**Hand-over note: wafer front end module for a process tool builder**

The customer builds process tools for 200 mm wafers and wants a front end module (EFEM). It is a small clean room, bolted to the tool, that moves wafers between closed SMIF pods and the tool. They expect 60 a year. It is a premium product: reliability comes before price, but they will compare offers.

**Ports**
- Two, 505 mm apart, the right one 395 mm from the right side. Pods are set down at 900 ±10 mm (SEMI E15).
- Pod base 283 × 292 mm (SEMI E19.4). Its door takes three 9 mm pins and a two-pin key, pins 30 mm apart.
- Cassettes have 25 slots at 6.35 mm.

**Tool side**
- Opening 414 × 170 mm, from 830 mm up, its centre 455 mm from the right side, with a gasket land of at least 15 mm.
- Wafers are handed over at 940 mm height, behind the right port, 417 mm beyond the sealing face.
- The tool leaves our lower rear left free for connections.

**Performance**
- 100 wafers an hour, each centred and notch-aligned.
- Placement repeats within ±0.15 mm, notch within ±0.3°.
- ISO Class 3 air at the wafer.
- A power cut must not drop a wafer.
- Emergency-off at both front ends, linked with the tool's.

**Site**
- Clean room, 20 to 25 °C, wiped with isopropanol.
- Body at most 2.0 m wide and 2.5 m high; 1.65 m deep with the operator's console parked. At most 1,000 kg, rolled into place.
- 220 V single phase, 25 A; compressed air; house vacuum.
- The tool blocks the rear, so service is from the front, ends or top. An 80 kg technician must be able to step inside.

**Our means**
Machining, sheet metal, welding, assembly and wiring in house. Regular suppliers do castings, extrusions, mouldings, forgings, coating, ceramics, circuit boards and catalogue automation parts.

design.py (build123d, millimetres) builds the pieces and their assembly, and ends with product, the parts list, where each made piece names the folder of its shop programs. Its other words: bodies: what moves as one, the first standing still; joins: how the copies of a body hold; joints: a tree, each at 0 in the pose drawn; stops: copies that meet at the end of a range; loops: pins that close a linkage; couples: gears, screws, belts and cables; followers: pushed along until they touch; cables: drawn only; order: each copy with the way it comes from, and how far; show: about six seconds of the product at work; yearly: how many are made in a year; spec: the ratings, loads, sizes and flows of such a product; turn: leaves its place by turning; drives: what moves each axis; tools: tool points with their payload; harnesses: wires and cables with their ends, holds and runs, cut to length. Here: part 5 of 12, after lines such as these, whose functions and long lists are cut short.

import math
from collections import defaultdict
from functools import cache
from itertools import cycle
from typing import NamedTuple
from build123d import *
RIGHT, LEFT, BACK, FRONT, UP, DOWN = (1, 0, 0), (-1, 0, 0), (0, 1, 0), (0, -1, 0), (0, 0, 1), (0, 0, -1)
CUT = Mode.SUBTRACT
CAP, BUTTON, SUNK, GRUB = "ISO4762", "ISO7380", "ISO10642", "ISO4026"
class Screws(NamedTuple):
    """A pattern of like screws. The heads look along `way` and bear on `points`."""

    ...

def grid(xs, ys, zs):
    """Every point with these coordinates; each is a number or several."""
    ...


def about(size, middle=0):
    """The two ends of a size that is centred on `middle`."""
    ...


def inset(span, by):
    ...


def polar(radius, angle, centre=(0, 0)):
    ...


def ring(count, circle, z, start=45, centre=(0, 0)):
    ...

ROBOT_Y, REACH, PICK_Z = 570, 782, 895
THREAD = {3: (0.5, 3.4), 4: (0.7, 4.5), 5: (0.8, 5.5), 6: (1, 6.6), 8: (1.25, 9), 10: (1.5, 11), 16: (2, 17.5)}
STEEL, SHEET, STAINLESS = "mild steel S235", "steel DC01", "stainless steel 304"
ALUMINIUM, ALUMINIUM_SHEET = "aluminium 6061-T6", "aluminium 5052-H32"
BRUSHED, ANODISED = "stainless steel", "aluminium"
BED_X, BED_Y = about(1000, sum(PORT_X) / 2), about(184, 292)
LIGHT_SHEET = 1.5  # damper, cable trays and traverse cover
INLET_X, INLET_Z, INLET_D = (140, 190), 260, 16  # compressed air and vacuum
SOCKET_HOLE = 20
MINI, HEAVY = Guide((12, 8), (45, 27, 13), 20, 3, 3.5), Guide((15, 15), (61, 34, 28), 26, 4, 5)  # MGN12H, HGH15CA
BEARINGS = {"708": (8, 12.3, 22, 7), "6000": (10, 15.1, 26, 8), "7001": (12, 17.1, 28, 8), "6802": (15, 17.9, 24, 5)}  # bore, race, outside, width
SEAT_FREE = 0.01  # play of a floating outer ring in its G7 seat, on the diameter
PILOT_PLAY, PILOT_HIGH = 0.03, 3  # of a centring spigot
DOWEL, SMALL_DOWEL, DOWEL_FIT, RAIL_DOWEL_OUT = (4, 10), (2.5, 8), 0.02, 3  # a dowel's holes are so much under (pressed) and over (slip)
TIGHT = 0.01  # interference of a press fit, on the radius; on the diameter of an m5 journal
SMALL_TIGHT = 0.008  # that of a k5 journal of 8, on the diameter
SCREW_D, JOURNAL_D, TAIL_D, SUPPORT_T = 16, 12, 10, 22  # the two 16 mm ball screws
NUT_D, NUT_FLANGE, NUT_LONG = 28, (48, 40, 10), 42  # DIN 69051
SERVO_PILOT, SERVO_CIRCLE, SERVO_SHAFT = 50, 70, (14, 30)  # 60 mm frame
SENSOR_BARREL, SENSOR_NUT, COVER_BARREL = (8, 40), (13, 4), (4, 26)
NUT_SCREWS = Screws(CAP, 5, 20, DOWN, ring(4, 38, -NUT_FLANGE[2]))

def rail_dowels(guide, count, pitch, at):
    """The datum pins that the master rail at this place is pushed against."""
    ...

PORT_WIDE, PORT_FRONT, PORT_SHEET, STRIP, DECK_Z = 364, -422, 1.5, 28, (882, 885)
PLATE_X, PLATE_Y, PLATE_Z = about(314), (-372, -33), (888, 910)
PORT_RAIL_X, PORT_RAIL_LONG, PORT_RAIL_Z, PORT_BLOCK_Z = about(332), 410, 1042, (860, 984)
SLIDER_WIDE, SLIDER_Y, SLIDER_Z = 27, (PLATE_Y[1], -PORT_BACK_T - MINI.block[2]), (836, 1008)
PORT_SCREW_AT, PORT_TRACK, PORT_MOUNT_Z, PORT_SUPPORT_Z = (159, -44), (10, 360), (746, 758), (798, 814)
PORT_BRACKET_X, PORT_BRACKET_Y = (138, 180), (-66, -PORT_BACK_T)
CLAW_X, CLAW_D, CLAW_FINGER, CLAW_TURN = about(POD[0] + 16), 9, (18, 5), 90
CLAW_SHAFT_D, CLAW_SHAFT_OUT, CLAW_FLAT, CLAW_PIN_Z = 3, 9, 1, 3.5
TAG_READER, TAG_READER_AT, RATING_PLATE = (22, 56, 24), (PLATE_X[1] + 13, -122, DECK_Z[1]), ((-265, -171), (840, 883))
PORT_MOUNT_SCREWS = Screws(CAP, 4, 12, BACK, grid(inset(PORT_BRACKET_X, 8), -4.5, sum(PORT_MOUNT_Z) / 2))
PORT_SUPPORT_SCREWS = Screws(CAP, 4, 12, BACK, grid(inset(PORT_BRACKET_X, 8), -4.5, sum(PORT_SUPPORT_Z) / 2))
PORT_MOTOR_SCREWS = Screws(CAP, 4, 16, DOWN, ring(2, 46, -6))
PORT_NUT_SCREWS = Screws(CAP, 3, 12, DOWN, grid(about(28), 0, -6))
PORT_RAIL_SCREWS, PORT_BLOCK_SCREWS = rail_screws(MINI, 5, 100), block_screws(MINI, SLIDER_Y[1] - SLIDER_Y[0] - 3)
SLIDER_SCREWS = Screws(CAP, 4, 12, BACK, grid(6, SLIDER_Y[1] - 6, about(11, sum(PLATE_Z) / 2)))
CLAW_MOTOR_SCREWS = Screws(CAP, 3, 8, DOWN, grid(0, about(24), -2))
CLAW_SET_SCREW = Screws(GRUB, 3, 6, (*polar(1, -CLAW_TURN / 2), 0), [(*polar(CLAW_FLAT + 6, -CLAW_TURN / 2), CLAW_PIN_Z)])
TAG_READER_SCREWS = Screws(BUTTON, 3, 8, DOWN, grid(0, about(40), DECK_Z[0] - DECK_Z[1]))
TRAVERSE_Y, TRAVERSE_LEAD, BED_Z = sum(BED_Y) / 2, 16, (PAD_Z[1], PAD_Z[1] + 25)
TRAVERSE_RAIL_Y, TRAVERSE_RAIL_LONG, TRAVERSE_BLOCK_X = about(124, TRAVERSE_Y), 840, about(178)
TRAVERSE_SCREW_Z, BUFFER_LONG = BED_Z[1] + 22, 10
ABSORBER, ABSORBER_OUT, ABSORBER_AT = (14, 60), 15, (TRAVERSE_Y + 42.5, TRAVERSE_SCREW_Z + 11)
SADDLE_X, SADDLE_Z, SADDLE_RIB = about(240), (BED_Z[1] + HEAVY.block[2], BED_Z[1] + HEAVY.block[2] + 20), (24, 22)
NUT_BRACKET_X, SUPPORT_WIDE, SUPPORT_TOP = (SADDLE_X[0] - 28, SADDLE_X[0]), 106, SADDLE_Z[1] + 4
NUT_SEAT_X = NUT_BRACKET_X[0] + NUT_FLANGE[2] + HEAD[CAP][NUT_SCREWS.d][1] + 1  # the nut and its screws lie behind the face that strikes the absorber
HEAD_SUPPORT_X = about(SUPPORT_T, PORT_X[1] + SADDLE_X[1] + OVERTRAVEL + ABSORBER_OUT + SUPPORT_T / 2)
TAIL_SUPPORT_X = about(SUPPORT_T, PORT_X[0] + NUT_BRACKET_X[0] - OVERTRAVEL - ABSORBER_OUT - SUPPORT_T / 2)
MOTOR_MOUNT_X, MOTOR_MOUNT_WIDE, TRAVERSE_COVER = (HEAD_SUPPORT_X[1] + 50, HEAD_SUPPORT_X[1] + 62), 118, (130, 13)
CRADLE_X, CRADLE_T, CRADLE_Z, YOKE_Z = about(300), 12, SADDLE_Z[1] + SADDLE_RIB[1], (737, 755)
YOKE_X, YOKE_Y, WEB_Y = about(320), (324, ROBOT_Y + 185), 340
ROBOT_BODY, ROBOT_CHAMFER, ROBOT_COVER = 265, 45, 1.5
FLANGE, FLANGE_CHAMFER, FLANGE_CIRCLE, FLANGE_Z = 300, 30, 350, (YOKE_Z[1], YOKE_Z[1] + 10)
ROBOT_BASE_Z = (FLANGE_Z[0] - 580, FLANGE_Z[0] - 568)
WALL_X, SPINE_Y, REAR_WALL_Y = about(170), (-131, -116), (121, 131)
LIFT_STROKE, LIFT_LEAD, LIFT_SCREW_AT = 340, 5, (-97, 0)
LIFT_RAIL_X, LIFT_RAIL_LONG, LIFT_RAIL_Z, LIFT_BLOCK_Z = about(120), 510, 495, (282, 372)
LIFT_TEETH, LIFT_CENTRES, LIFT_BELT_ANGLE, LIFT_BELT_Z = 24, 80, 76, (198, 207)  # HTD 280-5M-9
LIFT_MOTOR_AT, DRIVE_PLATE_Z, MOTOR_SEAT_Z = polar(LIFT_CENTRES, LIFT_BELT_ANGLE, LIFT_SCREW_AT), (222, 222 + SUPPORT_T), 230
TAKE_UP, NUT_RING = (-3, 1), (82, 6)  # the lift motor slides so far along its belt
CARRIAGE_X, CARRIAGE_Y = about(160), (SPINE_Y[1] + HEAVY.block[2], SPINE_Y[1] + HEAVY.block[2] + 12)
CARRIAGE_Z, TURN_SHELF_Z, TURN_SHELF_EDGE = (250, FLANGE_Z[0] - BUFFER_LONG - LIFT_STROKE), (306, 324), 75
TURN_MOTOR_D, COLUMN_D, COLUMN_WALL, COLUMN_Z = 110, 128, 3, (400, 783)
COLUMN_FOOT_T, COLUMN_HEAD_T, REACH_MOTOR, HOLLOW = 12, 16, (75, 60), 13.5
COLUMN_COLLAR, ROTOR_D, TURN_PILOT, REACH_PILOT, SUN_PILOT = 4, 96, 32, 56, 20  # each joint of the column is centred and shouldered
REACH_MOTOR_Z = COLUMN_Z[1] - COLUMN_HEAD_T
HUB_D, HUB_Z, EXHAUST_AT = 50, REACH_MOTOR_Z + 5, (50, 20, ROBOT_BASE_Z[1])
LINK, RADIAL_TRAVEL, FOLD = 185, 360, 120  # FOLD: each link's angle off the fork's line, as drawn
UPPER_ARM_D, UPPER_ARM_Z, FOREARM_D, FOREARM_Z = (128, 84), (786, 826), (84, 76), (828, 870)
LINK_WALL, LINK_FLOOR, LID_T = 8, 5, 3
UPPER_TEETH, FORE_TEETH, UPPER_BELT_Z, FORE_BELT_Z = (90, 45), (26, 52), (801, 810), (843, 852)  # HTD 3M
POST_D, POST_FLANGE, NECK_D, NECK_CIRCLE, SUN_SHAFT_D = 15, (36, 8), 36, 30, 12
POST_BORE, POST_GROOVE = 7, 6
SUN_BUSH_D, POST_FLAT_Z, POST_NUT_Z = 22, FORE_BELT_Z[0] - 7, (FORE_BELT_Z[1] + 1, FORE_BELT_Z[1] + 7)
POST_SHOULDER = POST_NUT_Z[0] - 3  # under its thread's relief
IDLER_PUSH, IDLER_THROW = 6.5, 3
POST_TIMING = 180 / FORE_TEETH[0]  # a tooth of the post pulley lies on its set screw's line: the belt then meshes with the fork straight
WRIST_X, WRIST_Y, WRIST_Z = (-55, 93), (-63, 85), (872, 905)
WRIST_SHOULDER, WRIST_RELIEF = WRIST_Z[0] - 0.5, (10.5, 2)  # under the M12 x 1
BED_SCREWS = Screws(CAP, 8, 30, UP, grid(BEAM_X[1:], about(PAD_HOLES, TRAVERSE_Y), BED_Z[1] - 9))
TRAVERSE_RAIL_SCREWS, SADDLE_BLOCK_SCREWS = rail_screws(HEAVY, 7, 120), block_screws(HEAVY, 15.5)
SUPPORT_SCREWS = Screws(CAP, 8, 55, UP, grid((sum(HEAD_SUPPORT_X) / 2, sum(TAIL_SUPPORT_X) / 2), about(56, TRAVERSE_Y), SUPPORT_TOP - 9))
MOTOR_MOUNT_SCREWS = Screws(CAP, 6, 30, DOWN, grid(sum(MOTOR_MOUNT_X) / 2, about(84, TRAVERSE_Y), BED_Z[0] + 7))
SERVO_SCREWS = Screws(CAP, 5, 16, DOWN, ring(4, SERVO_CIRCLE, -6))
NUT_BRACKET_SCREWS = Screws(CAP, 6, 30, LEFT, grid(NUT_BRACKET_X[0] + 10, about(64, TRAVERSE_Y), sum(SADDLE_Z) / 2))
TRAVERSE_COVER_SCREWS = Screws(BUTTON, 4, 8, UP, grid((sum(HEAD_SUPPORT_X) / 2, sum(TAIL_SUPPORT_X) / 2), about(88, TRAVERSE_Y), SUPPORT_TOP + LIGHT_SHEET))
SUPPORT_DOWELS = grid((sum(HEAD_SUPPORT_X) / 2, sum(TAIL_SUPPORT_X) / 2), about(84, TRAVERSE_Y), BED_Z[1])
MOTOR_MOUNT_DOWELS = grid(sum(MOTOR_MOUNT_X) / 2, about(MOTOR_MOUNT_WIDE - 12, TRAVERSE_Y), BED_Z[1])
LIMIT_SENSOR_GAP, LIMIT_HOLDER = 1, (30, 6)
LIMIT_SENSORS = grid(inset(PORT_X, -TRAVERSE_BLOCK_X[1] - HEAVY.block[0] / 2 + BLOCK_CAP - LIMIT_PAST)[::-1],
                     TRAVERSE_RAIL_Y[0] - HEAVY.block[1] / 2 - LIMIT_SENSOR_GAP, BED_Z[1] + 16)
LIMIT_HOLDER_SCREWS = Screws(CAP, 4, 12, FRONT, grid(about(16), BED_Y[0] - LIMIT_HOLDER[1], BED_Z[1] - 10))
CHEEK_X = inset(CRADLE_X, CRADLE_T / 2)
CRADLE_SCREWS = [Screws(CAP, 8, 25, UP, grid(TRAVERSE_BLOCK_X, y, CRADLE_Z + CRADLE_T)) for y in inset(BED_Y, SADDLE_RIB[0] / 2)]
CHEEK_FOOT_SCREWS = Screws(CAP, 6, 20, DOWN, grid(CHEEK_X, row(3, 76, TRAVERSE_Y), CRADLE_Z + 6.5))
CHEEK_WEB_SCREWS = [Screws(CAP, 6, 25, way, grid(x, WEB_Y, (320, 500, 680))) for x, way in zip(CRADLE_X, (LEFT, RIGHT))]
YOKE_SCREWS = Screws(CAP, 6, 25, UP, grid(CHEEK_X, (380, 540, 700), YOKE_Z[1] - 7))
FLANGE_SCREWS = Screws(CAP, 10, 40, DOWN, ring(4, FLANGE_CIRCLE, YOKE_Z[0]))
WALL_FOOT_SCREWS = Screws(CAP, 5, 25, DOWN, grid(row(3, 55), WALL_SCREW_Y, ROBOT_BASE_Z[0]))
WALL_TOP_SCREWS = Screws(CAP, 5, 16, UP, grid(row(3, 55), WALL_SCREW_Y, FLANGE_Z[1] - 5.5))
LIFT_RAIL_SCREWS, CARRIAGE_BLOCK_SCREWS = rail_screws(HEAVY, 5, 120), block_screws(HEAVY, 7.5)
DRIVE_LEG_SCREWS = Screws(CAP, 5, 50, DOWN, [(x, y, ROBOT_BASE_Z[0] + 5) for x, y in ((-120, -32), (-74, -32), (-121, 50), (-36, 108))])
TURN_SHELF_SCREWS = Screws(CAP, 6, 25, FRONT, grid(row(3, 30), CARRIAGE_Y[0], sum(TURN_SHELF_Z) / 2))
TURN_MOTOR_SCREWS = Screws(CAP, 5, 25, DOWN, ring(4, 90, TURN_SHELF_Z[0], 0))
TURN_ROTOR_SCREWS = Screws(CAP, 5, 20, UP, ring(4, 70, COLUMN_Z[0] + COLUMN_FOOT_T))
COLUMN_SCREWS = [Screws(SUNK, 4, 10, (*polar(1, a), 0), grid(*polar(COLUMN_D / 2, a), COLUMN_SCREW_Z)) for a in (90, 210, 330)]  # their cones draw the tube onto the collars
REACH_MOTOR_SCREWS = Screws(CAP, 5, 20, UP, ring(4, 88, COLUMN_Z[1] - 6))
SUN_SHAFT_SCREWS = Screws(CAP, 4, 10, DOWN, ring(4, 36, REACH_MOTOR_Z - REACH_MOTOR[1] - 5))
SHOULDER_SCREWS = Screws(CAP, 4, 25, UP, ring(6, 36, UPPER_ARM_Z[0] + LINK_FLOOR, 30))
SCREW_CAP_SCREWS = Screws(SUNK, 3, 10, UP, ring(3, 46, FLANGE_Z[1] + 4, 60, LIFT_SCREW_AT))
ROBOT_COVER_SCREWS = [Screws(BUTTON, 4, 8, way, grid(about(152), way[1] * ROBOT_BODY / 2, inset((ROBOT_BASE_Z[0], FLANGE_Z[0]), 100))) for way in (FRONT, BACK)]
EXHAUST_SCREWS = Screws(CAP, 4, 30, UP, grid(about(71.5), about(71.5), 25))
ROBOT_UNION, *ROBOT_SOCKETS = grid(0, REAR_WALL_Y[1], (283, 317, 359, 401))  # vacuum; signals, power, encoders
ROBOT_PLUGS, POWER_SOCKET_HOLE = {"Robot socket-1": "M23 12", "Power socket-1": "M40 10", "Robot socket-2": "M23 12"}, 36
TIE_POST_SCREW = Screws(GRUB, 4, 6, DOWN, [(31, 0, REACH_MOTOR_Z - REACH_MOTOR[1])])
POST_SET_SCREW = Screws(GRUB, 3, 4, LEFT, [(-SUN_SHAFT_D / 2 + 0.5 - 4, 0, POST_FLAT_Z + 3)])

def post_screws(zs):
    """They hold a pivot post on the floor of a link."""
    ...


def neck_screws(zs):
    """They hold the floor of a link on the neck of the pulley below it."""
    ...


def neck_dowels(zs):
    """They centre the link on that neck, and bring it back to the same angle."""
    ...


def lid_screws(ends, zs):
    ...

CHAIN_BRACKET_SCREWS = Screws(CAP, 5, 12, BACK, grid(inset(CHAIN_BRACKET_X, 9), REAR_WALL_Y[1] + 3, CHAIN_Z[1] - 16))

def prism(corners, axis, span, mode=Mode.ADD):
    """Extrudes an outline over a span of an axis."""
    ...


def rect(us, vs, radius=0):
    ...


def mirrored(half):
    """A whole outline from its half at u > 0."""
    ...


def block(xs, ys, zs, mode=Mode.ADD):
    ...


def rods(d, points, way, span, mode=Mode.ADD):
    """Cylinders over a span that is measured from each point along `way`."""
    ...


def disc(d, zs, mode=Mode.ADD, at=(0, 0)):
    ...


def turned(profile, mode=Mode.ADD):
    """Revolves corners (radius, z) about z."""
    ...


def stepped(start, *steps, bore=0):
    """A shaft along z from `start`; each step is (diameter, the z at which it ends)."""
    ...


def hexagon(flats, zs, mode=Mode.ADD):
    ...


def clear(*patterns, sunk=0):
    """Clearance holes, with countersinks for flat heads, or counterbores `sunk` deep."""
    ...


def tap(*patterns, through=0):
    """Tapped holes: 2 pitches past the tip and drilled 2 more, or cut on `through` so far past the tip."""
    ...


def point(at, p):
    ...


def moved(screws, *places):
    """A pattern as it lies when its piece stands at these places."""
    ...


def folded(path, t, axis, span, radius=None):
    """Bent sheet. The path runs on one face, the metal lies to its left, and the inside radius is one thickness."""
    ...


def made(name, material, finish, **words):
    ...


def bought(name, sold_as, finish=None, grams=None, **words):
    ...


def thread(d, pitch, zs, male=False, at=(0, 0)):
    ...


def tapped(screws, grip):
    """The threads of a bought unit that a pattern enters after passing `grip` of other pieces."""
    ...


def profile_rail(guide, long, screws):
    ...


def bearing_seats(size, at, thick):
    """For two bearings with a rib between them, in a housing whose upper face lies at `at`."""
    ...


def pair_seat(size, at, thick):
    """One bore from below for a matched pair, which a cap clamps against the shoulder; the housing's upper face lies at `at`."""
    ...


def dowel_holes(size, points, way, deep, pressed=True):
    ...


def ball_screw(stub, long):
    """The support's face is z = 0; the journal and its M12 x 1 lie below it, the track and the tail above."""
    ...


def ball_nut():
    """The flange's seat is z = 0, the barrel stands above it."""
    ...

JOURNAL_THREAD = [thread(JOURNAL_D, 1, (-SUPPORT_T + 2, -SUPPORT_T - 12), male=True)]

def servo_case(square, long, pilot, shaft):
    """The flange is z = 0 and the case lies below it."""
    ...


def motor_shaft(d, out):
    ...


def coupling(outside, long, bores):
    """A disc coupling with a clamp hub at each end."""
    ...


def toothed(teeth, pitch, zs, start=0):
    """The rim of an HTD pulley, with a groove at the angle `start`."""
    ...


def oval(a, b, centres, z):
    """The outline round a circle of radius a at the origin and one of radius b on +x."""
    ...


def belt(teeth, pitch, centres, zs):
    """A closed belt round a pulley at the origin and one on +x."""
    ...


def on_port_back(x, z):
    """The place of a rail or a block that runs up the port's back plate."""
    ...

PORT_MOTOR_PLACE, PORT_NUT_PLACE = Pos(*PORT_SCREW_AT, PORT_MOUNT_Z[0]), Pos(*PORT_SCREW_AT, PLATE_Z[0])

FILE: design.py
@made("Port slider", ALUMINIUM, ANODISED)
def make_port_slider():
    with BuildPart() as slider:
        block(about(SLIDER_WIDE), SLIDER_Y, SLIDER_Z)
        clear(moved(PORT_BLOCK_SCREWS, *[on_port_back(0, z) for z in PORT_BLOCK_Z]), SLIDER_SCREWS, sunk=6)
    return slider.part


@bought("Port rail", "miniature guide rail size 12 x 410", BRUSHED, 280)
def make_port_rail():
    with BuildPart() as rail:
        profile_rail(MINI, PORT_RAIL_LONG, PORT_RAIL_SCREWS)
    return rail.part


@made("Port motor mount", ALUMINIUM, ANODISED)
def make_port_motor_mount():
    with BuildPart() as mount:
        block(PORT_BRACKET_X, PORT_BRACKET_Y, PORT_MOUNT_Z)
        disc(30, PORT_MOUNT_Z, CUT, PORT_SCREW_AT)
        tap(moved(PORT_MOTOR_SCREWS, PORT_MOTOR_PLACE), through=4)
        tap(PORT_MOUNT_SCREWS)
    return mount.part


@made("Port screw support", ALUMINIUM, ANODISED)
def make_port_screw_support():
    with BuildPart() as support:
        block(PORT_BRACKET_X, PORT_BRACKET_Y, PORT_SUPPORT_Z)
        pair_seat("708", Pos(*PORT_SCREW_AT, PORT_SUPPORT_Z[1]), PORT_SUPPORT_Z[1] - PORT_SUPPORT_Z[0])
        tap(PORT_SUPPORT_SCREWS)
    return support.part


PORT_SCREW, PORT_MOTOR = "ball screw 10 x 4 x 400 with flanged nut", "servo motor 40 mm with drive, safe torque off, absolute encoder and brake, 24 V 50 W, 0.16 N m"


@bought("Port screw", PORT_SCREW, "steel", 220, threads=[thread(8, 1, (-15, -26), male=True)])
def make_port_screw():
    with BuildPart() as screw:
        stepped(-38, (6, -26), (8, -15), (8 + SMALL_TIGHT, PORT_SUPPORT_Z[0] - PORT_SUPPORT_Z[1] + 2 * BEARINGS["708"][3]), PORT_TRACK)
    return screw.part


@bought("Port nut", PORT_SCREW, "steel", 70)
def make_port_nut():
    with BuildPart() as nut:
        prism(rect(about(36), about(20), 4), "Z", (-6, 0))
        disc(20, (-34, 0))
        disc(10.1, (-34, 0), CUT)
        clear(PORT_NUT_SCREWS)
    return nut.part


@bought("Lock nut M8", "bearing lock nut M8 x 1", "blackened steel", 6, threads=[thread(8, 1, (0, -7))])
def make_lock_nut_m8():
    with BuildPart() as nut:
        hexagon(14, (-7, -1.5))
        disc(10.4, (-1.5, 0))
        disc(8, (-7, 0), CUT)
    return nut.part


@bought("Port coupling", "disc coupling 19 x 25, clamp hubs 8 and 6", ANODISED, 16)
def make_port_coupling():
    with BuildPart() as hubs:
        coupling(19, 25, (8, 6))
    return hubs.part


@bought("Port motor", PORT_MOTOR, "black paint", 560)
def make_port_motor():
    with BuildPart() as motor:
        servo_case(40, 100, 30, 8)
        clear(PORT_MOTOR_SCREWS, sunk=100)
    return motor.part


@bought("Port motor shaft", PORT_MOTOR, "steel", 21)
def make_port_motor_shaft():
    with BuildPart() as shaft:
        motor_shaft(8, 25)
    return shaft.part


@made("Hold-down", "stainless steel 303", BRUSHED)
def make_hold_down():
    """A finger that swings in over the flange of the pod's cover."""
    top = PLATE_Z[1] - PLATE_Z[0] + 0.5
    with BuildPart() as claw:
        stepped(0.5, (CLAW_D - 0.08, top))
        prism(rect(about(CLAW_D + 1), (-(CLAW_D + 1) / 2, CLAW_FINGER[0]), CLAW_D / 2), "Z", (top, top + CLAW_FINGER[1]))
        disc(CLAW_SHAFT_D, (0, CLAW_SHAFT_OUT + 1.5), CUT)
        disc(CLAW_SHAFT_D - 0.2, (0, CLAW_SHAFT_OUT + 4), CUT)
        tap(CLAW_SET_SCREW, through=CLAW_FLAT - 0.2)
    return claw.part


CLAW_MOTOR = "micro gear motor 10 x 12 with flange, 12 V 1 W, 298:1, 0.1 N m"


@bought("Claw motor", CLAW_MOTOR, "zinc steel", 12)
def make_claw_motor():
    with BuildPart() as motor:
        prism(rect(about(10), about(32), 3), "Z", (-2, 0))
        prism(rect(about(10), about(12), 2), "Z", (-26, 0))
        disc(3.1, (-8, 0), CUT)
        clear(CLAW_MOTOR_SCREWS)
    return motor.part


@bought("Claw motor shaft", CLAW_MOTOR, "steel", 1)
def make_claw_motor_shaft():
    with BuildPart() as shaft:
        stepped(-7.95, (CLAW_SHAFT_D - 0.02, CLAW_SHAFT_OUT))
        flat = [point(Rot(0, 0, -CLAW_TURN / 2), (u, v, 0))[:2] for u, v, _ in rect((CLAW_FLAT, CLAW_SHAFT_D), about(CLAW_SHAFT_D))]
        prism(flat, "Z", (1, CLAW_SHAFT_OUT), CUT)
    return shaft.part


@bought("Tag reader", "pod tag reader 134 kHz, 24 V 2 W", ANODISED, 45, threads=tapped(TAG_READER_SCREWS, DECK_Z[1] - DECK_Z[0]))
def make_tag_reader():
    """It stands on the deck, flush with its edge: plate and shroud slide past it, and nothing closes on the deck."""
    with BuildPart() as reader:
        prism(rect(about(TAG_READER[0]), about(TAG_READER[1]), 3), "Z", (0, TAG_READER[2]))
        tap(TAG_READER_SCREWS)
    return reader.part


# ---------------------------------------------------------------- Pieces: traverse
def on_traverse_screw(x, way):
    return Plane(origin=(x, TRAVERSE_Y, TRAVERSE_SCREW_Z), x_dir=UP, z_dir=way).location


TRAVERSE_RAILS = [Pos(sum(BED_X) / 2, y, BED_Z[1]) for y in TRAVERSE_RAIL_Y]
TRAVERSE_BLOCKS = [Pos(*p) for p in grid(TRAVERSE_BLOCK_X, TRAVERSE_RAIL_Y, BED_Z[1])]
TRAVERSE_MOTOR_PLACE, TRAVERSE_NUT_PLACE = on_traverse_screw(MOTOR_MOUNT_X[1], LEFT), on_traverse_screw(NUT_SEAT_X, RIGHT)
TRAVERSE_RAIL_DOWELS, AT_LIMITS = rail_dowels(HEAVY, 2, 660, TRAVERSE_RAILS[0]), [Pos(x, 0, 0) for x, _, _ in LIMIT_SENSORS]


@made("Traverse bed", STEEL, "nickel")
def make_traverse_bed():
    with BuildPart() as bed:
        block(BED_X, BED_Y, BED_Z)
        prism(rect((MOTOR_MOUNT_X[0] - 10, BED_X[1] + 10), about(70, TRAVERSE_Y), 8.5), "Z", (BED_Z[1] - 12, BED_Z[1]), CUT)
        rods(10, grid(about(600, sum(BED_X) / 2), TRAVERSE_Y, 0), UP, BED_Z, CUT)  # M10 for eye bolts
        clear(BED_SCREWS, MOTOR_MOUNT_SCREWS, sunk=9)
        tap(moved(TRAVERSE_RAIL_SCREWS, *TRAVERSE_RAILS), SUPPORT_SCREWS, moved(LIMIT_HOLDER_SCREWS, *AT_LIMITS))
        dowel_holes(DOWEL, TRAVERSE_RAIL_DOWELS + SUPPORT_DOWELS + MOTOR_MOUNT_DOWELS, DOWN, BED_Z[1] - BED_Z[0])
    return bed.part


@bought("Traverse rail", "guide rail size 15 x 840", "steel", 1190)
def make_traverse_rail():
    with BuildPart() as rail:
        profile_rail(HEAVY, TRAVERSE_RAIL_LONG, TRAVERSE_RAIL_SCREWS)
    return rail.part


def screw_support(xs):
    block(xs, about(SUPPORT_WIDE, TRAVERSE_Y), (BED_Z[1], SUPPORT_TOP))
    rods(ABSORBER[0], [(0, *ABSORBER_AT)], RIGHT, xs, CUT)  # M14 x 1.5
    dowel_holes(DOWEL, SUPPORT_DOWELS, UP, DOWEL[1], pressed=False)
    clear(SUPPORT_SCREWS, sunk=9)
    tap(TRAVERSE_COVER_SCREWS)


@made("Head support", ALUMINIUM, ANODISED)
def make_head_support():
    with BuildPart() as support:
        screw_support(HEAD_SUPPORT_X)
        pair_seat("7001", on_traverse_screw(HEAD_SUPPORT_X[0], LEFT), SUPPORT_T)
    return support.part


@made("Tail support", ALUMINIUM, ANODISED)
def make_tail_support():
    with BuildPart() as support:
        screw_support(TAIL_SUPPORT_X)
        rods(BEARINGS["6000"][2] + SEAT_FREE, [(0, TRAVERSE_Y, TRAVERSE_SCREW_Z)], RIGHT, TAIL_SUPPORT_X, CUT)
    return support.part


@bought("Shock absorber", "hydraulic shock absorber M14 x 1.5, stroke 14, 30 J, with jam nut", "nickel", 65, threads=[thread(ABSORBER[0], 1.5, (0, -ABSORBER[1]), male=True)])
def make_shock_absorber():
    """The support's inner face is z = 0."""
    with BuildPart() as absorber:
        stepped(-ABSORBER[1], (ABSORBER[0], 1), (4, ABSORBER_OUT))
        hexagon(17, (-SUPPORT_T - 5, -SUPPORT_T))
    return absorber.part


@made("Limit holder", ALUMINIUM, ANODISED)
def make_limit_holder():
    (wide, thick), z = LIMIT_HOLDER, LIMIT_SENSORS[0][2]
    with BuildPart() as holder:
        block(about(wide), (BED_Y[0] - thick, BED_Y[0]), (BED_Z[1] - 18, z + 9))
        rods(SENSOR_BARREL[0], [(0, BED_Y[0], z)], FRONT, (0, thick), CUT)  # M8 x 1
        clear(LIMIT_HOLDER_SCREWS)
    return holder.part


@made("Traverse motor mount", ALUMINIUM, ANODISED)
def make_traverse_motor_mount():
    half = [(32, BED_Z[1] - 10), (32, BED_Z[1], 3), (MOTOR_MOUNT_WIDE / 2, BED_Z[1]), (MOTOR_MOUNT_WIDE / 2, TRAVERSE_SCREW_Z + 32, 8)]
    with BuildPart() as mount:
        prism([(TRAVERSE_Y + u, *rest) for u, *rest in mirrored(half)], "X", MOTOR_MOUNT_X)
        rods(SERVO_PILOT, [(0, TRAVERSE_Y, TRAVERSE_SCREW_Z)], RIGHT, MOTOR_MOUNT_X, CUT)
        tap(moved(SERVO_SCREWS, TRAVERSE_MOTOR_PLACE), through=4)
        tap(MOTOR_MOUNT_SCREWS)
        dowel_holes(DOWEL, MOTOR_MOUNT_DOWELS, UP, DOWEL[1], pressed=False)
    return mount.part


TRAVERSE_SCREW, TRAVERSE_MOTOR = "ball screw 16 x 16 x 900 with flanged nut", "servo motor 60 mm, 230 V 400 W, 1.27 N m, absolute encoder"


@bought("Traverse screw", TRAVERSE_SCREW, "steel", 1380, threads=JOURNAL_THREAD)
def make_traverse_screw():
    with BuildPart() as screw:
        ball_screw(16, HEAD_SUPPORT_X[0] - TAIL_SUPPORT_X[1])
    return screw.part


@bought("Traverse nut", TRAVERSE_SCREW, "steel", 200)
def make_traverse_nut():
    with BuildPart() as nut:
        ball_nut()
    return nut.part


@bought("Traverse coupling", "disc coupling 34 x 35, clamp hubs 14 and 10", ANODISED, 70)
def make_traverse_coupling():
    with BuildPart() as hubs:
        coupling(34, 35, (SERVO_SHAFT[0], 10))
    return hubs.part


@bought("Traverse motor", TRAVERSE_MOTOR, "black paint", 1230)
def make_traverse_motor():
    with BuildPart() as motor:
        servo_case(60, 105, SERVO_PILOT, SERVO_SHAFT[0])
        clear(SERVO_SCREWS, sunk=105)
    return motor.part


@bought("Traverse motor shaft", TRAVERSE_MOTOR, "steel", 72)
def make_traverse_motor_shaft():
    with BuildPart() as shaft:
        motor_shaft(*SERVO_SHAFT)
    return shaft.part


@made("Saddle", ALUMINIUM, ANODISED)
def make_saddle():
    """Its two ribs reach up past the cover."""
    with BuildPart() as saddle:
        block(SADDLE_X, BED_Y, (SADDLE_Z[0], CRADLE_Z))
        block(SADDLE_X, inset(BED_Y, SADDLE_RIB[0]), (SADDLE_Z[1], CRADLE_Z), CUT)
        block(SADDLE_X, about(NUT_D + 4, TRAVERSE_Y), about(NUT_D + 2, TRAVERSE_SCREW_Z), CUT)
        clear(moved(SADDLE_BLOCK_SCREWS, *TRAVERSE_BLOCKS), sunk=30)
        tap(NUT_BRACKET_SCREWS, *CRADLE_SCREWS)
    return saddle.part


@made("Nut bracket", ALUMINIUM, ANODISED)
def make_nut_bracket():
    with BuildPart() as bracket:
        block(NUT_BRACKET_X, about(SUPPORT_WIDE, TRAVERSE_Y), (BED_Z[1] + 2, SADDLE_Z[1]))
        rods(NUT_D, [(0, TRAVERSE_Y, TRAVERSE_SCREW_Z)], RIGHT, NUT_BRACKET_X, CUT)
        block((NUT_BRACKET_X[0], NUT_SEAT_X), about(NUT_FLANGE[0] + 1, TRAVERSE_Y), (BED_Z[1], SADDLE_Z[1]), CUT)
        clear(NUT_BRACKET_SCREWS, sunk=10)
        tap(moved(NUT_SCREWS, TRAVERSE_NUT_PLACE), through=3)
    return bracket.part


@made("Traverse cover", STAINLESS, BRUSHED)
def make_traverse_cover():
    (front, back), top = about(TRAVERSE_COVER[0], TRAVERSE_Y), SUPPORT_TOP + TRAVERSE_COVER[1]
    with BuildPart() as cover:
        folded([(front, top), (front, SUPPORT_TOP), (back, SUPPORT_TOP), (back, top)], LIGHT_SHEET, "X", (TAIL_SUPPORT_X[0], MOTOR_MOUNT_X[0] - 1))
        clear(TRAVERSE_COVER_SCREWS)
    return cover.part


@made("Cradle foot", ALUMINIUM, ANODISED)
def make_cradle_foot():
    with BuildPart() as foot:
        block(CRADLE_X, BED_Y, (CRADLE_Z, CRADLE_Z + CRADLE_T))
        clear(*CRADLE_SCREWS)
        clear(CHEEK_FOOT_SCREWS, sunk=7)
    return foot.part


@made("Cradle cheek", ALUMINIUM, ANODISED)
def make_cradle_cheek():
    foot, top = CRADLE_Z + CRADLE_T, YOKE_Z[0]
    with BuildPart() as cheek:
        prism([(BED_Y[0], foot), (BED_Y[1], foot), (YOKE_Y[1], top - 50, 20), (YOKE_Y[1], top), (YOKE_Y[0], top), (BED_Y[0], foot + 40, 20)],
              "X", about(CRADLE_T, CHEEK_X[1]))
        clear(CHEEK_WEB_SCREWS[1])
        tap(CHEEK_FOOT_SCREWS, YOKE_SCREWS)
    return cheek.part


@made("Cradle web", ALUMINIUM, ANODISED)
def make_cradle_web():
    with BuildPart() as web:
        block(inset(CRADLE_X, CRADLE_T), about(CRADLE_T, WEB_Y), (CRADLE_Z + CRADLE_T, YOKE_Z[0]))
        tap(*CHEEK_WEB_SCREWS)
    return web.part


def octagon(size, chamfer, radius=0, y=0):
    a, b = size / 2, size / 2 - chamfer
    return mirrored([(b, y - a, radius), (a, y - b, radius), (a, y + b, radius), (b, y + a, radius)])


@made("Cradle yoke", ALUMINIUM, ANODISED)
def make_cradle_yoke():
    """The robot hangs in it by its top flange."""
    with BuildPart() as yoke:
        prism(rect(YOKE_X, YOKE_Y, 10), "Z", YOKE_Z)
        prism(octagon(ROBOT_BODY + 6, ROBOT_CHAMFER + 2, 10, ROBOT_Y), "Z", YOKE_Z, CUT)
        prism(rect(about(52), (ROBOT_Y, ROBOT_Y + 157), 10), "Z", YOKE_Z, CUT)  # the robot's sockets pass here
        clear(YOKE_SCREWS, sunk=7)
        clear(moved(FLANGE_SCREWS, Pos(0, ROBOT_Y, 0)))
    return yoke.part


# ---------------------------------------------------------------- Pieces: robot body and lift
def on_spine(x, z):
    return Plane(origin=(x, SPINE_Y[1], z), x_dir=UP, z_dir=BACK).location


LIFT_RAILS, LIFT_BLOCKS = [on_spine(x, LIFT_RAIL_Z) for x in LIFT_RAIL_X], [on_spine(x, z) for x in LIFT_RAIL_X for z in LIFT_BLOCK_Z]
LIFT_MOTOR_PLACE = Pos(*LIFT_MOTOR_AT, MOTOR_SEAT_Z) * Rot(0, 0, 45) * Rot(180, 0, 0)
LIFT_MOTOR_SCREWS = moved(SERVO_SCREWS._replace(length=20), LIFT_MOTOR_PLACE)
LIFT_SCREW_PLACE, LIFT_NUT_PLACE = Pos(*LIFT_SCREW_AT, DRIVE_PLATE_Z[1]), Pos(*LIFT_SCREW_AT, TURN_SHELF_Z[0])
LIFT_STOP_AT = (0, sum(CARRIAGE_Y) / 2)
LIFT_RAIL_DOWELS = rail_dowels(HEAVY, 2, 420, LIFT_RAILS[1])
LIFT_STOP_SCREW = Screws(CAP, 5, 16, DOWN, [(*LIFT_STOP_AT, ROBOT_BASE_Z[0] + 6)])


@made("Robot base", ALUMINIUM, ANODISED)
def make_robot_base():
    with BuildPart() as base:
        prism(octagon(ROBOT_BODY - 2 * ROBOT_COVER, ROBOT_CHAMFER, 5), "Z", ROBOT_BASE_Z)
        disc(76, ROBOT_BASE_Z, CUT, EXHAUST_AT[:2])
        clear(WALL_FOOT_SCREWS)
        clear(LIFT_STOP_SCREW, DRIVE_LEG_SCREWS, sunk=6)
        tap(moved(EXHAUST_SCREWS, Pos(*EXHAUST_AT)), through=8)
    return base.part


@bought("Exhaust fan", "axial fan 80 x 25, 24 V 2 W", "black plastic", 85)
def make_exhaust_fan():
    """Draws the body's air down and out through the base."""
    with BuildPart() as fan:
        prism(rect(about(80), about(80), 5), "Z", (0, 25))
        disc(76, (0, 25), CUT)
        disc(34, (0, 23))
        with Locations((0, 0, 12)), PolarLocations(27, 7):
            Box(24, 24, 1.2, rotation=(40, 0, 0))
        clear(EXHAUST_SCREWS)
    return fan.part


def robot_wall(ys):
    block(WALL_X, ys, (ROBOT_BASE_Z[1], FLANGE_Z[0]))
    tap(WALL_FOOT_SCREWS, WALL_TOP_SCREWS)
    tap(*ROBOT_COVER_SCREWS, through=10)


@made("Robot spine", ALUMINIUM, ANODISED)
def make_robot_spine():
    with BuildPart() as spine:
        robot_wall(SPINE_Y)
        tap(moved(LIFT_RAIL_SCREWS, *LIFT_RAILS), through=10)
        dowel_holes(DOWEL, LIFT_RAIL_DOWELS, FRONT, SPINE_Y[1] - SPINE_Y[0])
    return spine.part


@made("Robot rear wall", ALUMINIUM, ANODISED)
def make_robot_rear_wall():
    with BuildPart() as wall:
        robot_wall(REAR_WALL_Y)
        rods(SOCKET_HOLE, ROBOT_SOCKETS[::2], FRONT, (0, 10), CUT)
        rods(POWER_SOCKET_HOLE, [ROBOT_SOCKETS[1]], FRONT, (0, 10), CUT)
        rods(INLET_D, [ROBOT_UNION], FRONT, (0, 10), CUT)
        tap(CHAIN_BRACKET_SCREWS, through=5)
    return wall.part


@made("Robot flange", STAINLESS, BRUSHED)
def make_robot_flange():
    """300 square, with four 11 mm holes and eight M6 levelling holes on a 350 circle; eye bolts in these lift the robot."""
    with BuildPart() as flange:
        prism(octagon(FLANGE, FLANGE_CHAMFER), "Z", FLANGE_Z)
        disc(COLUMN_D + 2, FLANGE_Z, CUT)
        disc(BEARINGS["6000"][2] + SEAT_FREE, FLANGE_Z, CUT, LIFT_SCREW_AT)
        disc(5, FLANGE_Z, CUT, LIFT_STOP_AT)
        rods(6, ring(4, FLANGE_CIRCLE, 0, 39) + ring(4, FLANGE_CIRCLE, 0, 51), UP, FLANGE_Z, CUT)
        clear(FLANGE_SCREWS)
        clear(WALL_TOP_SCREWS, sunk=6)
        tap(SCREW_CAP_SCREWS, through=5)
    return flange.part


@made("Screw cap", ALUMINIUM, ANODISED)
def make_screw_cap():
    with BuildPart() as cap:
        stepped(0, (58, 4))
        disc(22, (0, 2), CUT)
        clear(moved(SCREW_CAP_SCREWS, Pos(*LIFT_SCREW_AT, FLANGE_Z[1]).inverse()))
    return cap.part


@made("Robot cover", STAINLESS, BRUSHED)
def make_robot_cover():
    a, b = ROBOT_BODY / 2, ROBOT_BODY / 2 - ROBOT_CHAMFER
    with BuildPart() as cover:
        folded([(b - 25, -a), (b, -a), (a, -b), (a, b), (b, a), (b - 25, a)], ROBOT_COVER, "Z", (ROBOT_BASE_Z[0], FLANGE_Z[0] - 0.5))
        clear(*ROBOT_COVER_SCREWS)
    return cover.part


@bought("Flange nut", "ISO4032 M10", BRUSHED)
def make_flange_nut():
    with BuildPart() as nut:
        hexagon(16, (0, 8.4))
        turned([(5, 0), (8, 0), (9.5, 0.7), (9.5, 7.7), (8, 8.4), (5, 8.4)], Mode.INTERSECT)
    return nut.part


@bought("Reducing union", "push-in bulkhead reducer 6 to 2 mm, M16, with clamp nut", "nickel", 30, material="brass C360")
def make_reducing_union():
    with BuildPart() as union:
        hexagon(19, (0, 6))
        disc(INLET_D, (-16, 14))
        disc(6, (-2, 14), CUT)
        disc(2, (-16, 0), CUT)
    return union.part


@bought("Robot socket", "panel socket M23 with clamp nut", "nickel", 60)
def make_robot_socket():
    with BuildPart() as socket:
        stepped(-14, (SOCKET_HOLE, 0), (27, 4), (23, 20))
        disc(18, (8, 20), CUT)
        disc(15, (8, 19))
    return socket.part


@bought("Power socket", "panel power socket M40, nine poles and leading earth, 630 V, with clamp nut", "nickel", 160)
def make_power_socket():
    """Only the motors' phases and earth pass here; its shell earths the cable's screen as a second path."""
    with BuildPart() as socket:
        stepped(-14, (POWER_SOCKET_HOLE, 0), (45, 4), (40, 20))
        disc(34, (4, 20), CUT)
        disc(29, (4, 19))
    return socket.part


@bought("Lift rail", "guide rail size 15 x 510", "steel", 740)
def make_lift_rail():
    with BuildPart() as rail:
        profile_rail(HEAVY, LIFT_RAIL_LONG, LIFT_RAIL_SCREWS)
    return rail.part


@made("Drive plate", ALUMINIUM, ANODISED)
def make_drive_plate():
    """Carries the lift screw's fixed bearings and, a step lower, the lift motor, whose slots let it tension the belt."""
    with BuildPart() as plate:
        prism([(-129, -42, 6), (-64, -42, 6), (-26, 70, 6), (-26, 119, 6), (-92, 119, 6), (-129, 82, 6)], "Z", DRIVE_PLATE_Z)
        block((-130, 0), (30, 120), (MOTOR_SEAT_Z, DRIVE_PLATE_Z[1]), CUT)
        with BuildSketch(Plane.XY.offset(DRIVE_PLATE_Z[0])):
            for wide, spots in ((SERVO_PILOT + 0.2, [LIFT_MOTOR_AT]), (THREAD[LIFT_MOTOR_SCREWS.d][1], LIFT_MOTOR_SCREWS.points)):
                with Locations(*[polar(sum(TAKE_UP) / 2, LIFT_BELT_ANGLE, p) for p in spots]):
                    SlotCenterToCenter(TAKE_UP[1] - TAKE_UP[0], wide, rotation=LIFT_BELT_ANGLE)
        extrude(amount=SUPPORT_T, mode=CUT)
        pair_seat("7001", LIFT_SCREW_PLACE, SUPPORT_T)
        tap(DRIVE_LEG_SCREWS, through=15)
    return plate.part


@made("Drive leg", ALUMINIUM, ANODISED)
def make_drive_leg():
    with BuildPart() as leg:
        stepped(0, (14, DRIVE_PLATE_Z[0] - ROBOT_BASE_Z[1]), bore=5.5)
    return leg.part


@made("Lift stop", ALUMINIUM, ANODISED)
def make_lift_stop():
    high = CARRIAGE_Z[0] - BUFFER_LONG - ROBOT_BASE_Z[1]
    with BuildPart() as pillar:
        stepped(0, (16, high))
        tap(Screws(CAP, 5, 10, DOWN, [(0, 0, 0)]), Screws(CAP, 5, 10, UP, [(0, 0, high)]))
    return pillar.part


LIFT_SCREW, LIFT_MOTOR = "ball screw 16 x 5 x 570 with flanged nut", "servo motor 60 mm with brake, 230 V 200 W, 0.64 N m, absolute encoder"


@bought("Lift screw", LIFT_SCREW, "steel", 850, threads=JOURNAL_THREAD)
def make_lift_screw():
    with BuildPart() as screw:
        ball_screw(16, FLANGE_Z[0] - DRIVE_PLATE_Z[1])
    return screw.part


@bought("Lift nut", LIFT_SCREW, "steel", 190)
def make_lift_nut():
    with BuildPart() as nut:
        ball_nut()
    return nut.part


@bought("Lift motor", LIFT_MOTOR, "black paint", 1350)
def make_lift_motor():
    with BuildPart() as motor:
        servo_case(60, 130, SERVO_PILOT, SERVO_SHAFT[0])
        clear(SERVO_SCREWS, sunk=130)
    return motor.part


@bought("Lift motor shaft", LIFT_MOTOR, "steel", 72)
def make_lift_motor_shaft():
    with BuildPart() as shaft:
        motor_shaft(*SERVO_SHAFT)
    return shaft.part


def lift_pulley(bore):
    toothed(LIFT_TEETH, 5, inset(LIFT_BELT_Z, -1))
    for z in inset(LIFT_BELT_Z, -1.5):
        disc(42, about(1, z))
    disc(bore, inset(LIFT_BELT_Z, -2), CUT)


@bought("Screw pulley", "timing pulley HTD 5M, 24 teeth, clamp bush 10", ANODISED, 45)
def make_screw_pulley():
    with BuildPart() as pulley:
        lift_pulley(10)
    return pulley.part


@bought("Motor pulley", "timing pulley HTD 5M, 24 teeth, clamp hub 14", ANODISED, 50)
def make_motor_pulley():
    with BuildPart() as pulley:
        lift_pulley(SERVO_SHAFT[0])
        stepped(LIFT_BELT_Z[1] + 2, (28, LIFT_BELT_Z[1] + 12), bore=SERVO_SHAFT[0])
    return pulley.part


@bought("Lift belt", "timing belt HTD 280-5M-9", "black rubber", 10, material="rubber")
def make_lift_belt():
    with BuildPart() as loop:
        belt((LIFT_TEETH, LIFT_TEETH), 5, LIFT_CENTRES, LIFT_BELT_Z)
    return loop.part


@made("Lift carriage", ALUMINIUM, ANODISED)
def make_lift_carriage():
    with BuildPart() as carriage:
        block(CARRIAGE_X, CARRIAGE_Y, CARRIAGE_Z)
        clear(moved(CARRIAGE_BLOCK_SCREWS, *LIFT_BLOCKS), sunk=6)
        clear(TURN_SHELF_SCREWS)
    return carriage.part


@made("Turn shelf", ALUMINIUM, ANODISED)
def make_turn_shelf():
    root, r, lobe = CARRIAGE_Y[1], TURN_MOTOR_D / 2 + 5, LIFT_SCREW_AT[0] - 24
    with BuildPart() as shelf:
        prism([(TURN_SHELF_EDGE, root), (TURN_SHELF_EDGE, r, 35), (-22, r, 20), (-56, 28, 10), (lobe, 28, 10), (lobe, -28, 10), (-r, root)], "Z", TURN_SHELF_Z)
        disc(NUT_D, TURN_SHELF_Z, CUT, LIFT_SCREW_AT)
        disc(TURN_PILOT, TURN_SHELF_Z, CUT)
        clear(TURN_MOTOR_SCREWS)
        tap(TURN_SHELF_SCREWS, moved(NUT_SCREWS, LIFT_NUT_PLACE))
    return shelf.part


# ---------------------------------------------------------------- Pieces: robot column
TURN_MOTOR = "direct-drive motor 110 mm with crossed roller bearing and encoder, 230 V 150 W, 3.1 N m, bore 24"
REACH_ACTUATOR = "hollow-shaft servo actuator 75 mm with strain wave reducer 50:1, 230 V 60 W, 4.7 N m"


@bought("Turn motor", TURN_MOTOR, "black paint", 2900, threads=tapped(TURN_MOTOR_SCREWS, TURN_SHELF_Z[1] - TURN_SHELF_Z[0]))
def make_turn_motor():
    with BuildPart() as motor:
        stepped(TURN_SHELF_Z[1] - PILOT_HIGH, (TURN_PILOT - PILOT_PLAY, TURN_SHELF_Z[1]), (TURN_MOTOR_D, COLUMN_Z[0] - 14), bore=26)
        disc(60.1, (COLUMN_Z[0] - 54, COLUMN_Z[0]), CUT)
        tap(TURN_MOTOR_SCREWS)
    return motor.part

@bought("Turn rotor", TURN_MOTOR, "steel", 1100, threads=tapped(TURN_ROTOR_SCREWS, COLUMN_FOOT_T))
def make_turn_rotor():
    with BuildPart() as rotor:
        stepped(COLUMN_Z[0] - 53.9, (60, COLUMN_Z[0] - 13.9), (ROTOR_D - PILOT_PLAY, COLUMN_Z[0]), bore=24)
        tap(TURN_ROTOR_SCREWS)
    return rotor.part


@made("Column foot", ALUMINIUM, ANODISED)
def make_column_foot():
    with BuildPart() as foot:
        stepped(COLUMN_Z[0] - COLUMN_COLLAR, (COLUMN_D, COLUMN_Z[0]), (COLUMN_D - 2 * COLUMN_WALL - 0.06, COLUMN_Z[0] + COLUMN_FOOT_T), bore=30)
        disc(ROTOR_D, (COLUMN_Z[0] - COLUMN_COLLAR, COLUMN_Z[0]), CUT)
        clear(TURN_ROTOR_SCREWS)
        tap(*COLUMN_SCREWS)
    return foot.part


@made("Column", ALUMINIUM, ANODISED)
def make_column():
    with BuildPart() as column:
        stepped(COLUMN_Z[0], (COLUMN_D, COLUMN_Z[1] - COLUMN_COLLAR), bore=COLUMN_D - 2 * COLUMN_WALL)
        clear(*COLUMN_SCREWS)
    return column.part


@made("Column head", ALUMINIUM, ANODISED)
def make_column_head():
    with BuildPart() as head:
        stepped(REACH_MOTOR_Z, (COLUMN_D - 2 * COLUMN_WALL - 0.06, COLUMN_Z[1] - COLUMN_COLLAR), (COLUMN_D, COLUMN_Z[1]), bore=HUB_D + 2)
        disc(REACH_PILOT, (REACH_MOTOR_Z, REACH_MOTOR_Z + PILOT_HIGH + 0.5), CUT)
        clear(REACH_MOTOR_SCREWS, sunk=6)
        tap(*COLUMN_SCREWS)
    return head.part


@bought("Reach motor", REACH_ACTUATOR, "black paint", 1000, threads=tapped(REACH_MOTOR_SCREWS, 10) + tapped(SUN_SHAFT_SCREWS, 5) + tapped(TIE_POST_SCREW, 0))
def make_reach_motor():
    zs = (REACH_MOTOR_Z - REACH_MOTOR[1], REACH_MOTOR_Z)
    with BuildPart() as motor:
        prism(rect(about(REACH_MOTOR[0]), about(REACH_MOTOR[0]), 6), "Z", zs)
        disc(HOLLOW, zs, CUT)
        disc(REACH_PILOT - PILOT_PLAY, (zs[1], zs[1] + PILOT_HIGH))
        disc(HUB_D + 0.1, (zs[1] - 20, zs[1] + PILOT_HIGH), CUT)
        disc(SUN_PILOT, (zs[0], zs[0] + PILOT_HIGH + 0.5), CUT)
        tap(REACH_MOTOR_SCREWS, SUN_SHAFT_SCREWS, TIE_POST_SCREW)
    return motor.part


@bought("Reach output", REACH_ACTUATOR, "steel", 200, threads=tapped(SHOULDER_SCREWS, UPPER_ARM_Z[0] + LINK_FLOOR - HUB_Z))
def make_reach_output():
    with BuildPart() as output:
        stepped(REACH_MOTOR_Z - 19.95, (HUB_D, HUB_Z), bore=HOLLOW)
        tap(SHOULDER_SCREWS)
    return output.part


@made("Shoulder hub", ALUMINIUM, ANODISED)
def make_shoulder_hub():
    with BuildPart() as hub:
        stepped(HUB_Z, (HUB_D, UPPER_ARM_Z[0]), bore=14)
        clear(SHOULDER_SCREWS)
    return hub.part


@made("Sun shaft", "stainless steel 303", BRUSHED)
def make_sun_shaft():
    """It stands still in the column, through the reach motor's bore, and leads the vacuum tube up."""
    base, top = REACH_MOTOR_Z - REACH_MOTOR[1], UPPER_BELT_Z[1] + 1
    with BuildPart() as shaft:
        stepped(base - 5, (46, base), (SUN_PILOT - PILOT_PLAY, base + PILOT_HIGH), (SUN_SHAFT_D + 1, UPPER_BELT_Z[0] - 1), (SUN_SHAFT_D - 0.02, top), bore=POST_BORE)
        clear(SUN_SHAFT_SCREWS)
    return shaft.part


# ---------------------------------------------------------------- Pieces: arm and fork
UPPER_ARM_PLACE = Rot(0, 0, 90 - FOLD)
FOREARM_PLACE = UPPER_ARM_PLACE * Pos(LINK, 0, 0) * Rot(0, 0, 2 * FOLD)
WRIST_PLACE = FOREARM_PLACE * Pos(LINK, 0, 0) * Rot(0, 0, -FOLD)


def link_shape(ends, zs, less=0, mode=Mode.ADD):
    extrude(oval(*(d / 2 - less for d in ends), LINK, zs[0]), zs[1] - zs[0], dir=UP, mode=mode)


def link_tub(ends, zs, teeth):
    link_shape(ends, (zs[0], zs[1] - LID_T))
    link_shape(ends, (zs[0] + LINK_FLOOR, zs[1]), LINK_WALL, CUT)
    clear(moved(post_screws(zs), Pos(LINK, 0, 0)))
    for at in idler_places(teeth, zs):
        disc(4, zs, CUT, point(at, (-IDLER_THROW, 0, 0))[:2])
    tap(lid_screws(ends, zs))


def link_lid(ends, zs):
    link_shape(ends, (zs[1] - LID_T, zs[1]))
    disc(NECK_D + 1, zs, CUT, (LINK, 0))
    clear(lid_screws(ends, zs))


@made("Upper arm", ALUMINIUM, ANODISED)
def make_upper_arm():
    with BuildPart() as link:
        link_tub(UPPER_ARM_D, UPPER_ARM_Z, UPPER_TEETH)
        disc(14, UPPER_ARM_Z, CUT)
        clear(SHOULDER_SCREWS)
    return link.part


@made("Upper arm lid", ALUMINIUM, ANODISED)
def make_upper_arm_lid():
    with BuildPart() as lid:
        link_lid(UPPER_ARM_D, UPPER_ARM_Z)
    return lid.part


@made("Forearm", ALUMINIUM, ANODISED)
def make_forearm():
    with BuildPart() as link:
        link_tub(FOREARM_D, FOREARM_Z, FORE_TEETH)
        disc(22, FOREARM_Z, CUT)
        clear(neck_screws(FOREARM_Z))
        dowel_holes(SMALL_DOWEL, neck_dowels(FOREARM_Z), UP, LINK_FLOOR, pressed=False)
    return link.part


@made("Forearm lid", ALUMINIUM, ANODISED)
def make_forearm_lid():
    with BuildPart() as lid:
        link_lid(FOREARM_D, FOREARM_Z)
    return lid.part


@made("Sun pulley", ALUMINIUM, ANODISED)
def make_sun_pulley():
    with BuildPart() as pulley:
        toothed(UPPER_TEETH[0], 3, inset(UPPER_BELT_Z, -1))
        disc(SUN_BUSH_D, UPPER_ARM_Z, CUT)
    return pulley.part


@bought("Locking bush", "keyless taper clamp bush 12 x 22 x 11 with its four screws, 40 N m", "nickel", 22, material=STEEL)
def make_locking_bush():
    """It grips the sun shaft and the sun pulley without play, at any angle."""
    low, high = inset(UPPER_BELT_Z, -1)
    with BuildPart() as bush:
        stepped(low, (SUN_BUSH_D, high), bore=SUN_SHAFT_D - 0.02)
        rods(4, ring(4, (SUN_SHAFT_D + SUN_BUSH_D) / 2, high), UP, (0, 2))
    return bush.part


def pivot_span(zs):
    """From the lower bearing of a link's far pivot up to the floor of the next link."""
    return zs[0] + LINK_FLOOR + POST_FLANGE[1] + 1, zs[1] + 2


def pivot_post(zs, top):
    floor, (seat, neck) = zs[0] + LINK_FLOOR, pivot_span(zs)
    stepped(floor, (POST_FLANGE[0], seat - 1), (17.5, seat), (POST_D + TIGHT, neck - 0.5), top, bore=POST_BORE)
    turned([(POST_D / 2 - 0.3, neck - 0.5), (POST_D / 2 + 0.3, neck - 2), (POST_D / 2 + 0.3, neck - 0.5)], CUT)  # lead-in for the bearings
    block(about(POST_FLANGE[0]), about(POST_BORE + 1), (floor, floor + POST_GROOVE), CUT)  # tube and wires enter here
    tap(post_screws(zs), through=2)


@made("Elbow post", "stainless steel 303", BRUSHED, threads=[thread(12, 1, (POST_SHOULDER + WRIST_RELIEF[1], POST_NUT_Z[1]), male=True)])
def make_elbow_post():
    with BuildPart() as post:
        pivot_post(UPPER_ARM_Z, (SUN_SHAFT_D - 0.02, POST_NUT_Z[1]))
        turned(rect((WRIST_RELIEF[0] / 2, POST_D), (POST_SHOULDER, POST_SHOULDER + WRIST_RELIEF[1])), CUT)
        block((-SUN_SHAFT_D, 0.5 - SUN_SHAFT_D / 2), about(10), (POST_FLAT_Z, POST_NUT_Z[1]), CUT)
    return post.part


@made("Wrist post", "stainless steel 303", BRUSHED, threads=[thread(12, 1, (WRIST_SHOULDER + WRIST_RELIEF[1], WRIST_Z[0] + 9), male=True)])
def make_wrist_post():
    with BuildPart() as post:
        pivot_post(FOREARM_Z, (12, WRIST_Z[0] + 9))
        turned(rect((WRIST_RELIEF[0] / 2, POST_D), (WRIST_SHOULDER, WRIST_SHOULDER + WRIST_RELIEF[1])), CUT)
    return post.part


def pivot_pulley(teeth, belt_z, zs, next_z):
    seat, neck = pivot_span(zs)
    disc(NECK_D, (seat, neck))
    toothed(teeth, 3, inset(belt_z, -1))
    bearing_seats("6802", Pos(0, 0, neck), neck - seat)
    tap(neck_screws(next_z))
    dowel_holes(SMALL_DOWEL, neck_dowels(next_z), DOWN, SMALL_DOWEL[1])


@made("Elbow pulley", ALUMINIUM, ANODISED)
def make_elbow_pulley():
    with BuildPart() as pulley:
        pivot_pulley(UPPER_TEETH[1], UPPER_BELT_Z, UPPER_ARM_Z, FOREARM_Z)
    return pulley.part


@made("Wrist pulley", ALUMINIUM, ANODISED)
def make_wrist_pulley():
    with BuildPart() as pulley:
        pivot_pulley(FORE_TEETH[1], FORE_BELT_Z, FOREARM_Z, WRIST_Z)
    return pulley.part


@made("Post pulley", ALUMINIUM, ANODISED)
def make_post_pulley():
    """It is fast to the upper arm: its set screw times it, and the post's nut clamps it on the elbow's inner rings."""
    with BuildPart() as pulley:
        stepped(FOREARM_Z[0], (17.5, FOREARM_Z[0] + 2), (19, FORE_BELT_Z[0]))
        toothed(FORE_TEETH[0], 3, inset(FORE_BELT_Z, -1), POST_TIMING)
        disc(SUN_SHAFT_D, FOREARM_Z, CUT)
        tap(POST_SET_SCREW, through=2)
    return pulley.part


@bought("Post nut", "thin lock nut M12 x 1, 17 across flats x 5", BRUSHED, 6, threads=[thread(12, 1, (0, 5))])
def make_post_nut():
    with BuildPart() as nut:
        hexagon(17, (0, 5))
        disc(12, (0, 5), CUT)
    return nut.part


def pivot_spacer(zs):
    """It fills the room between a pivot's inner rings, so that neither the press nor the nut loads the balls."""
    low, high = inset(pivot_span(zs), BEARINGS["6802"][3])
    stepped(low, (17.5, high), bore=POST_D + 0.1)


@made("Elbow spacer", "stainless steel 303", BRUSHED)
def make_elbow_spacer():
    with BuildPart() as spacer:
        pivot_spacer(UPPER_ARM_Z)
    return spacer.part


@made("Wrist spacer", "stainless steel 303", BRUSHED)
def make_wrist_spacer():
    with BuildPart() as spacer:
        pivot_spacer(FOREARM_Z)
    return spacer.part
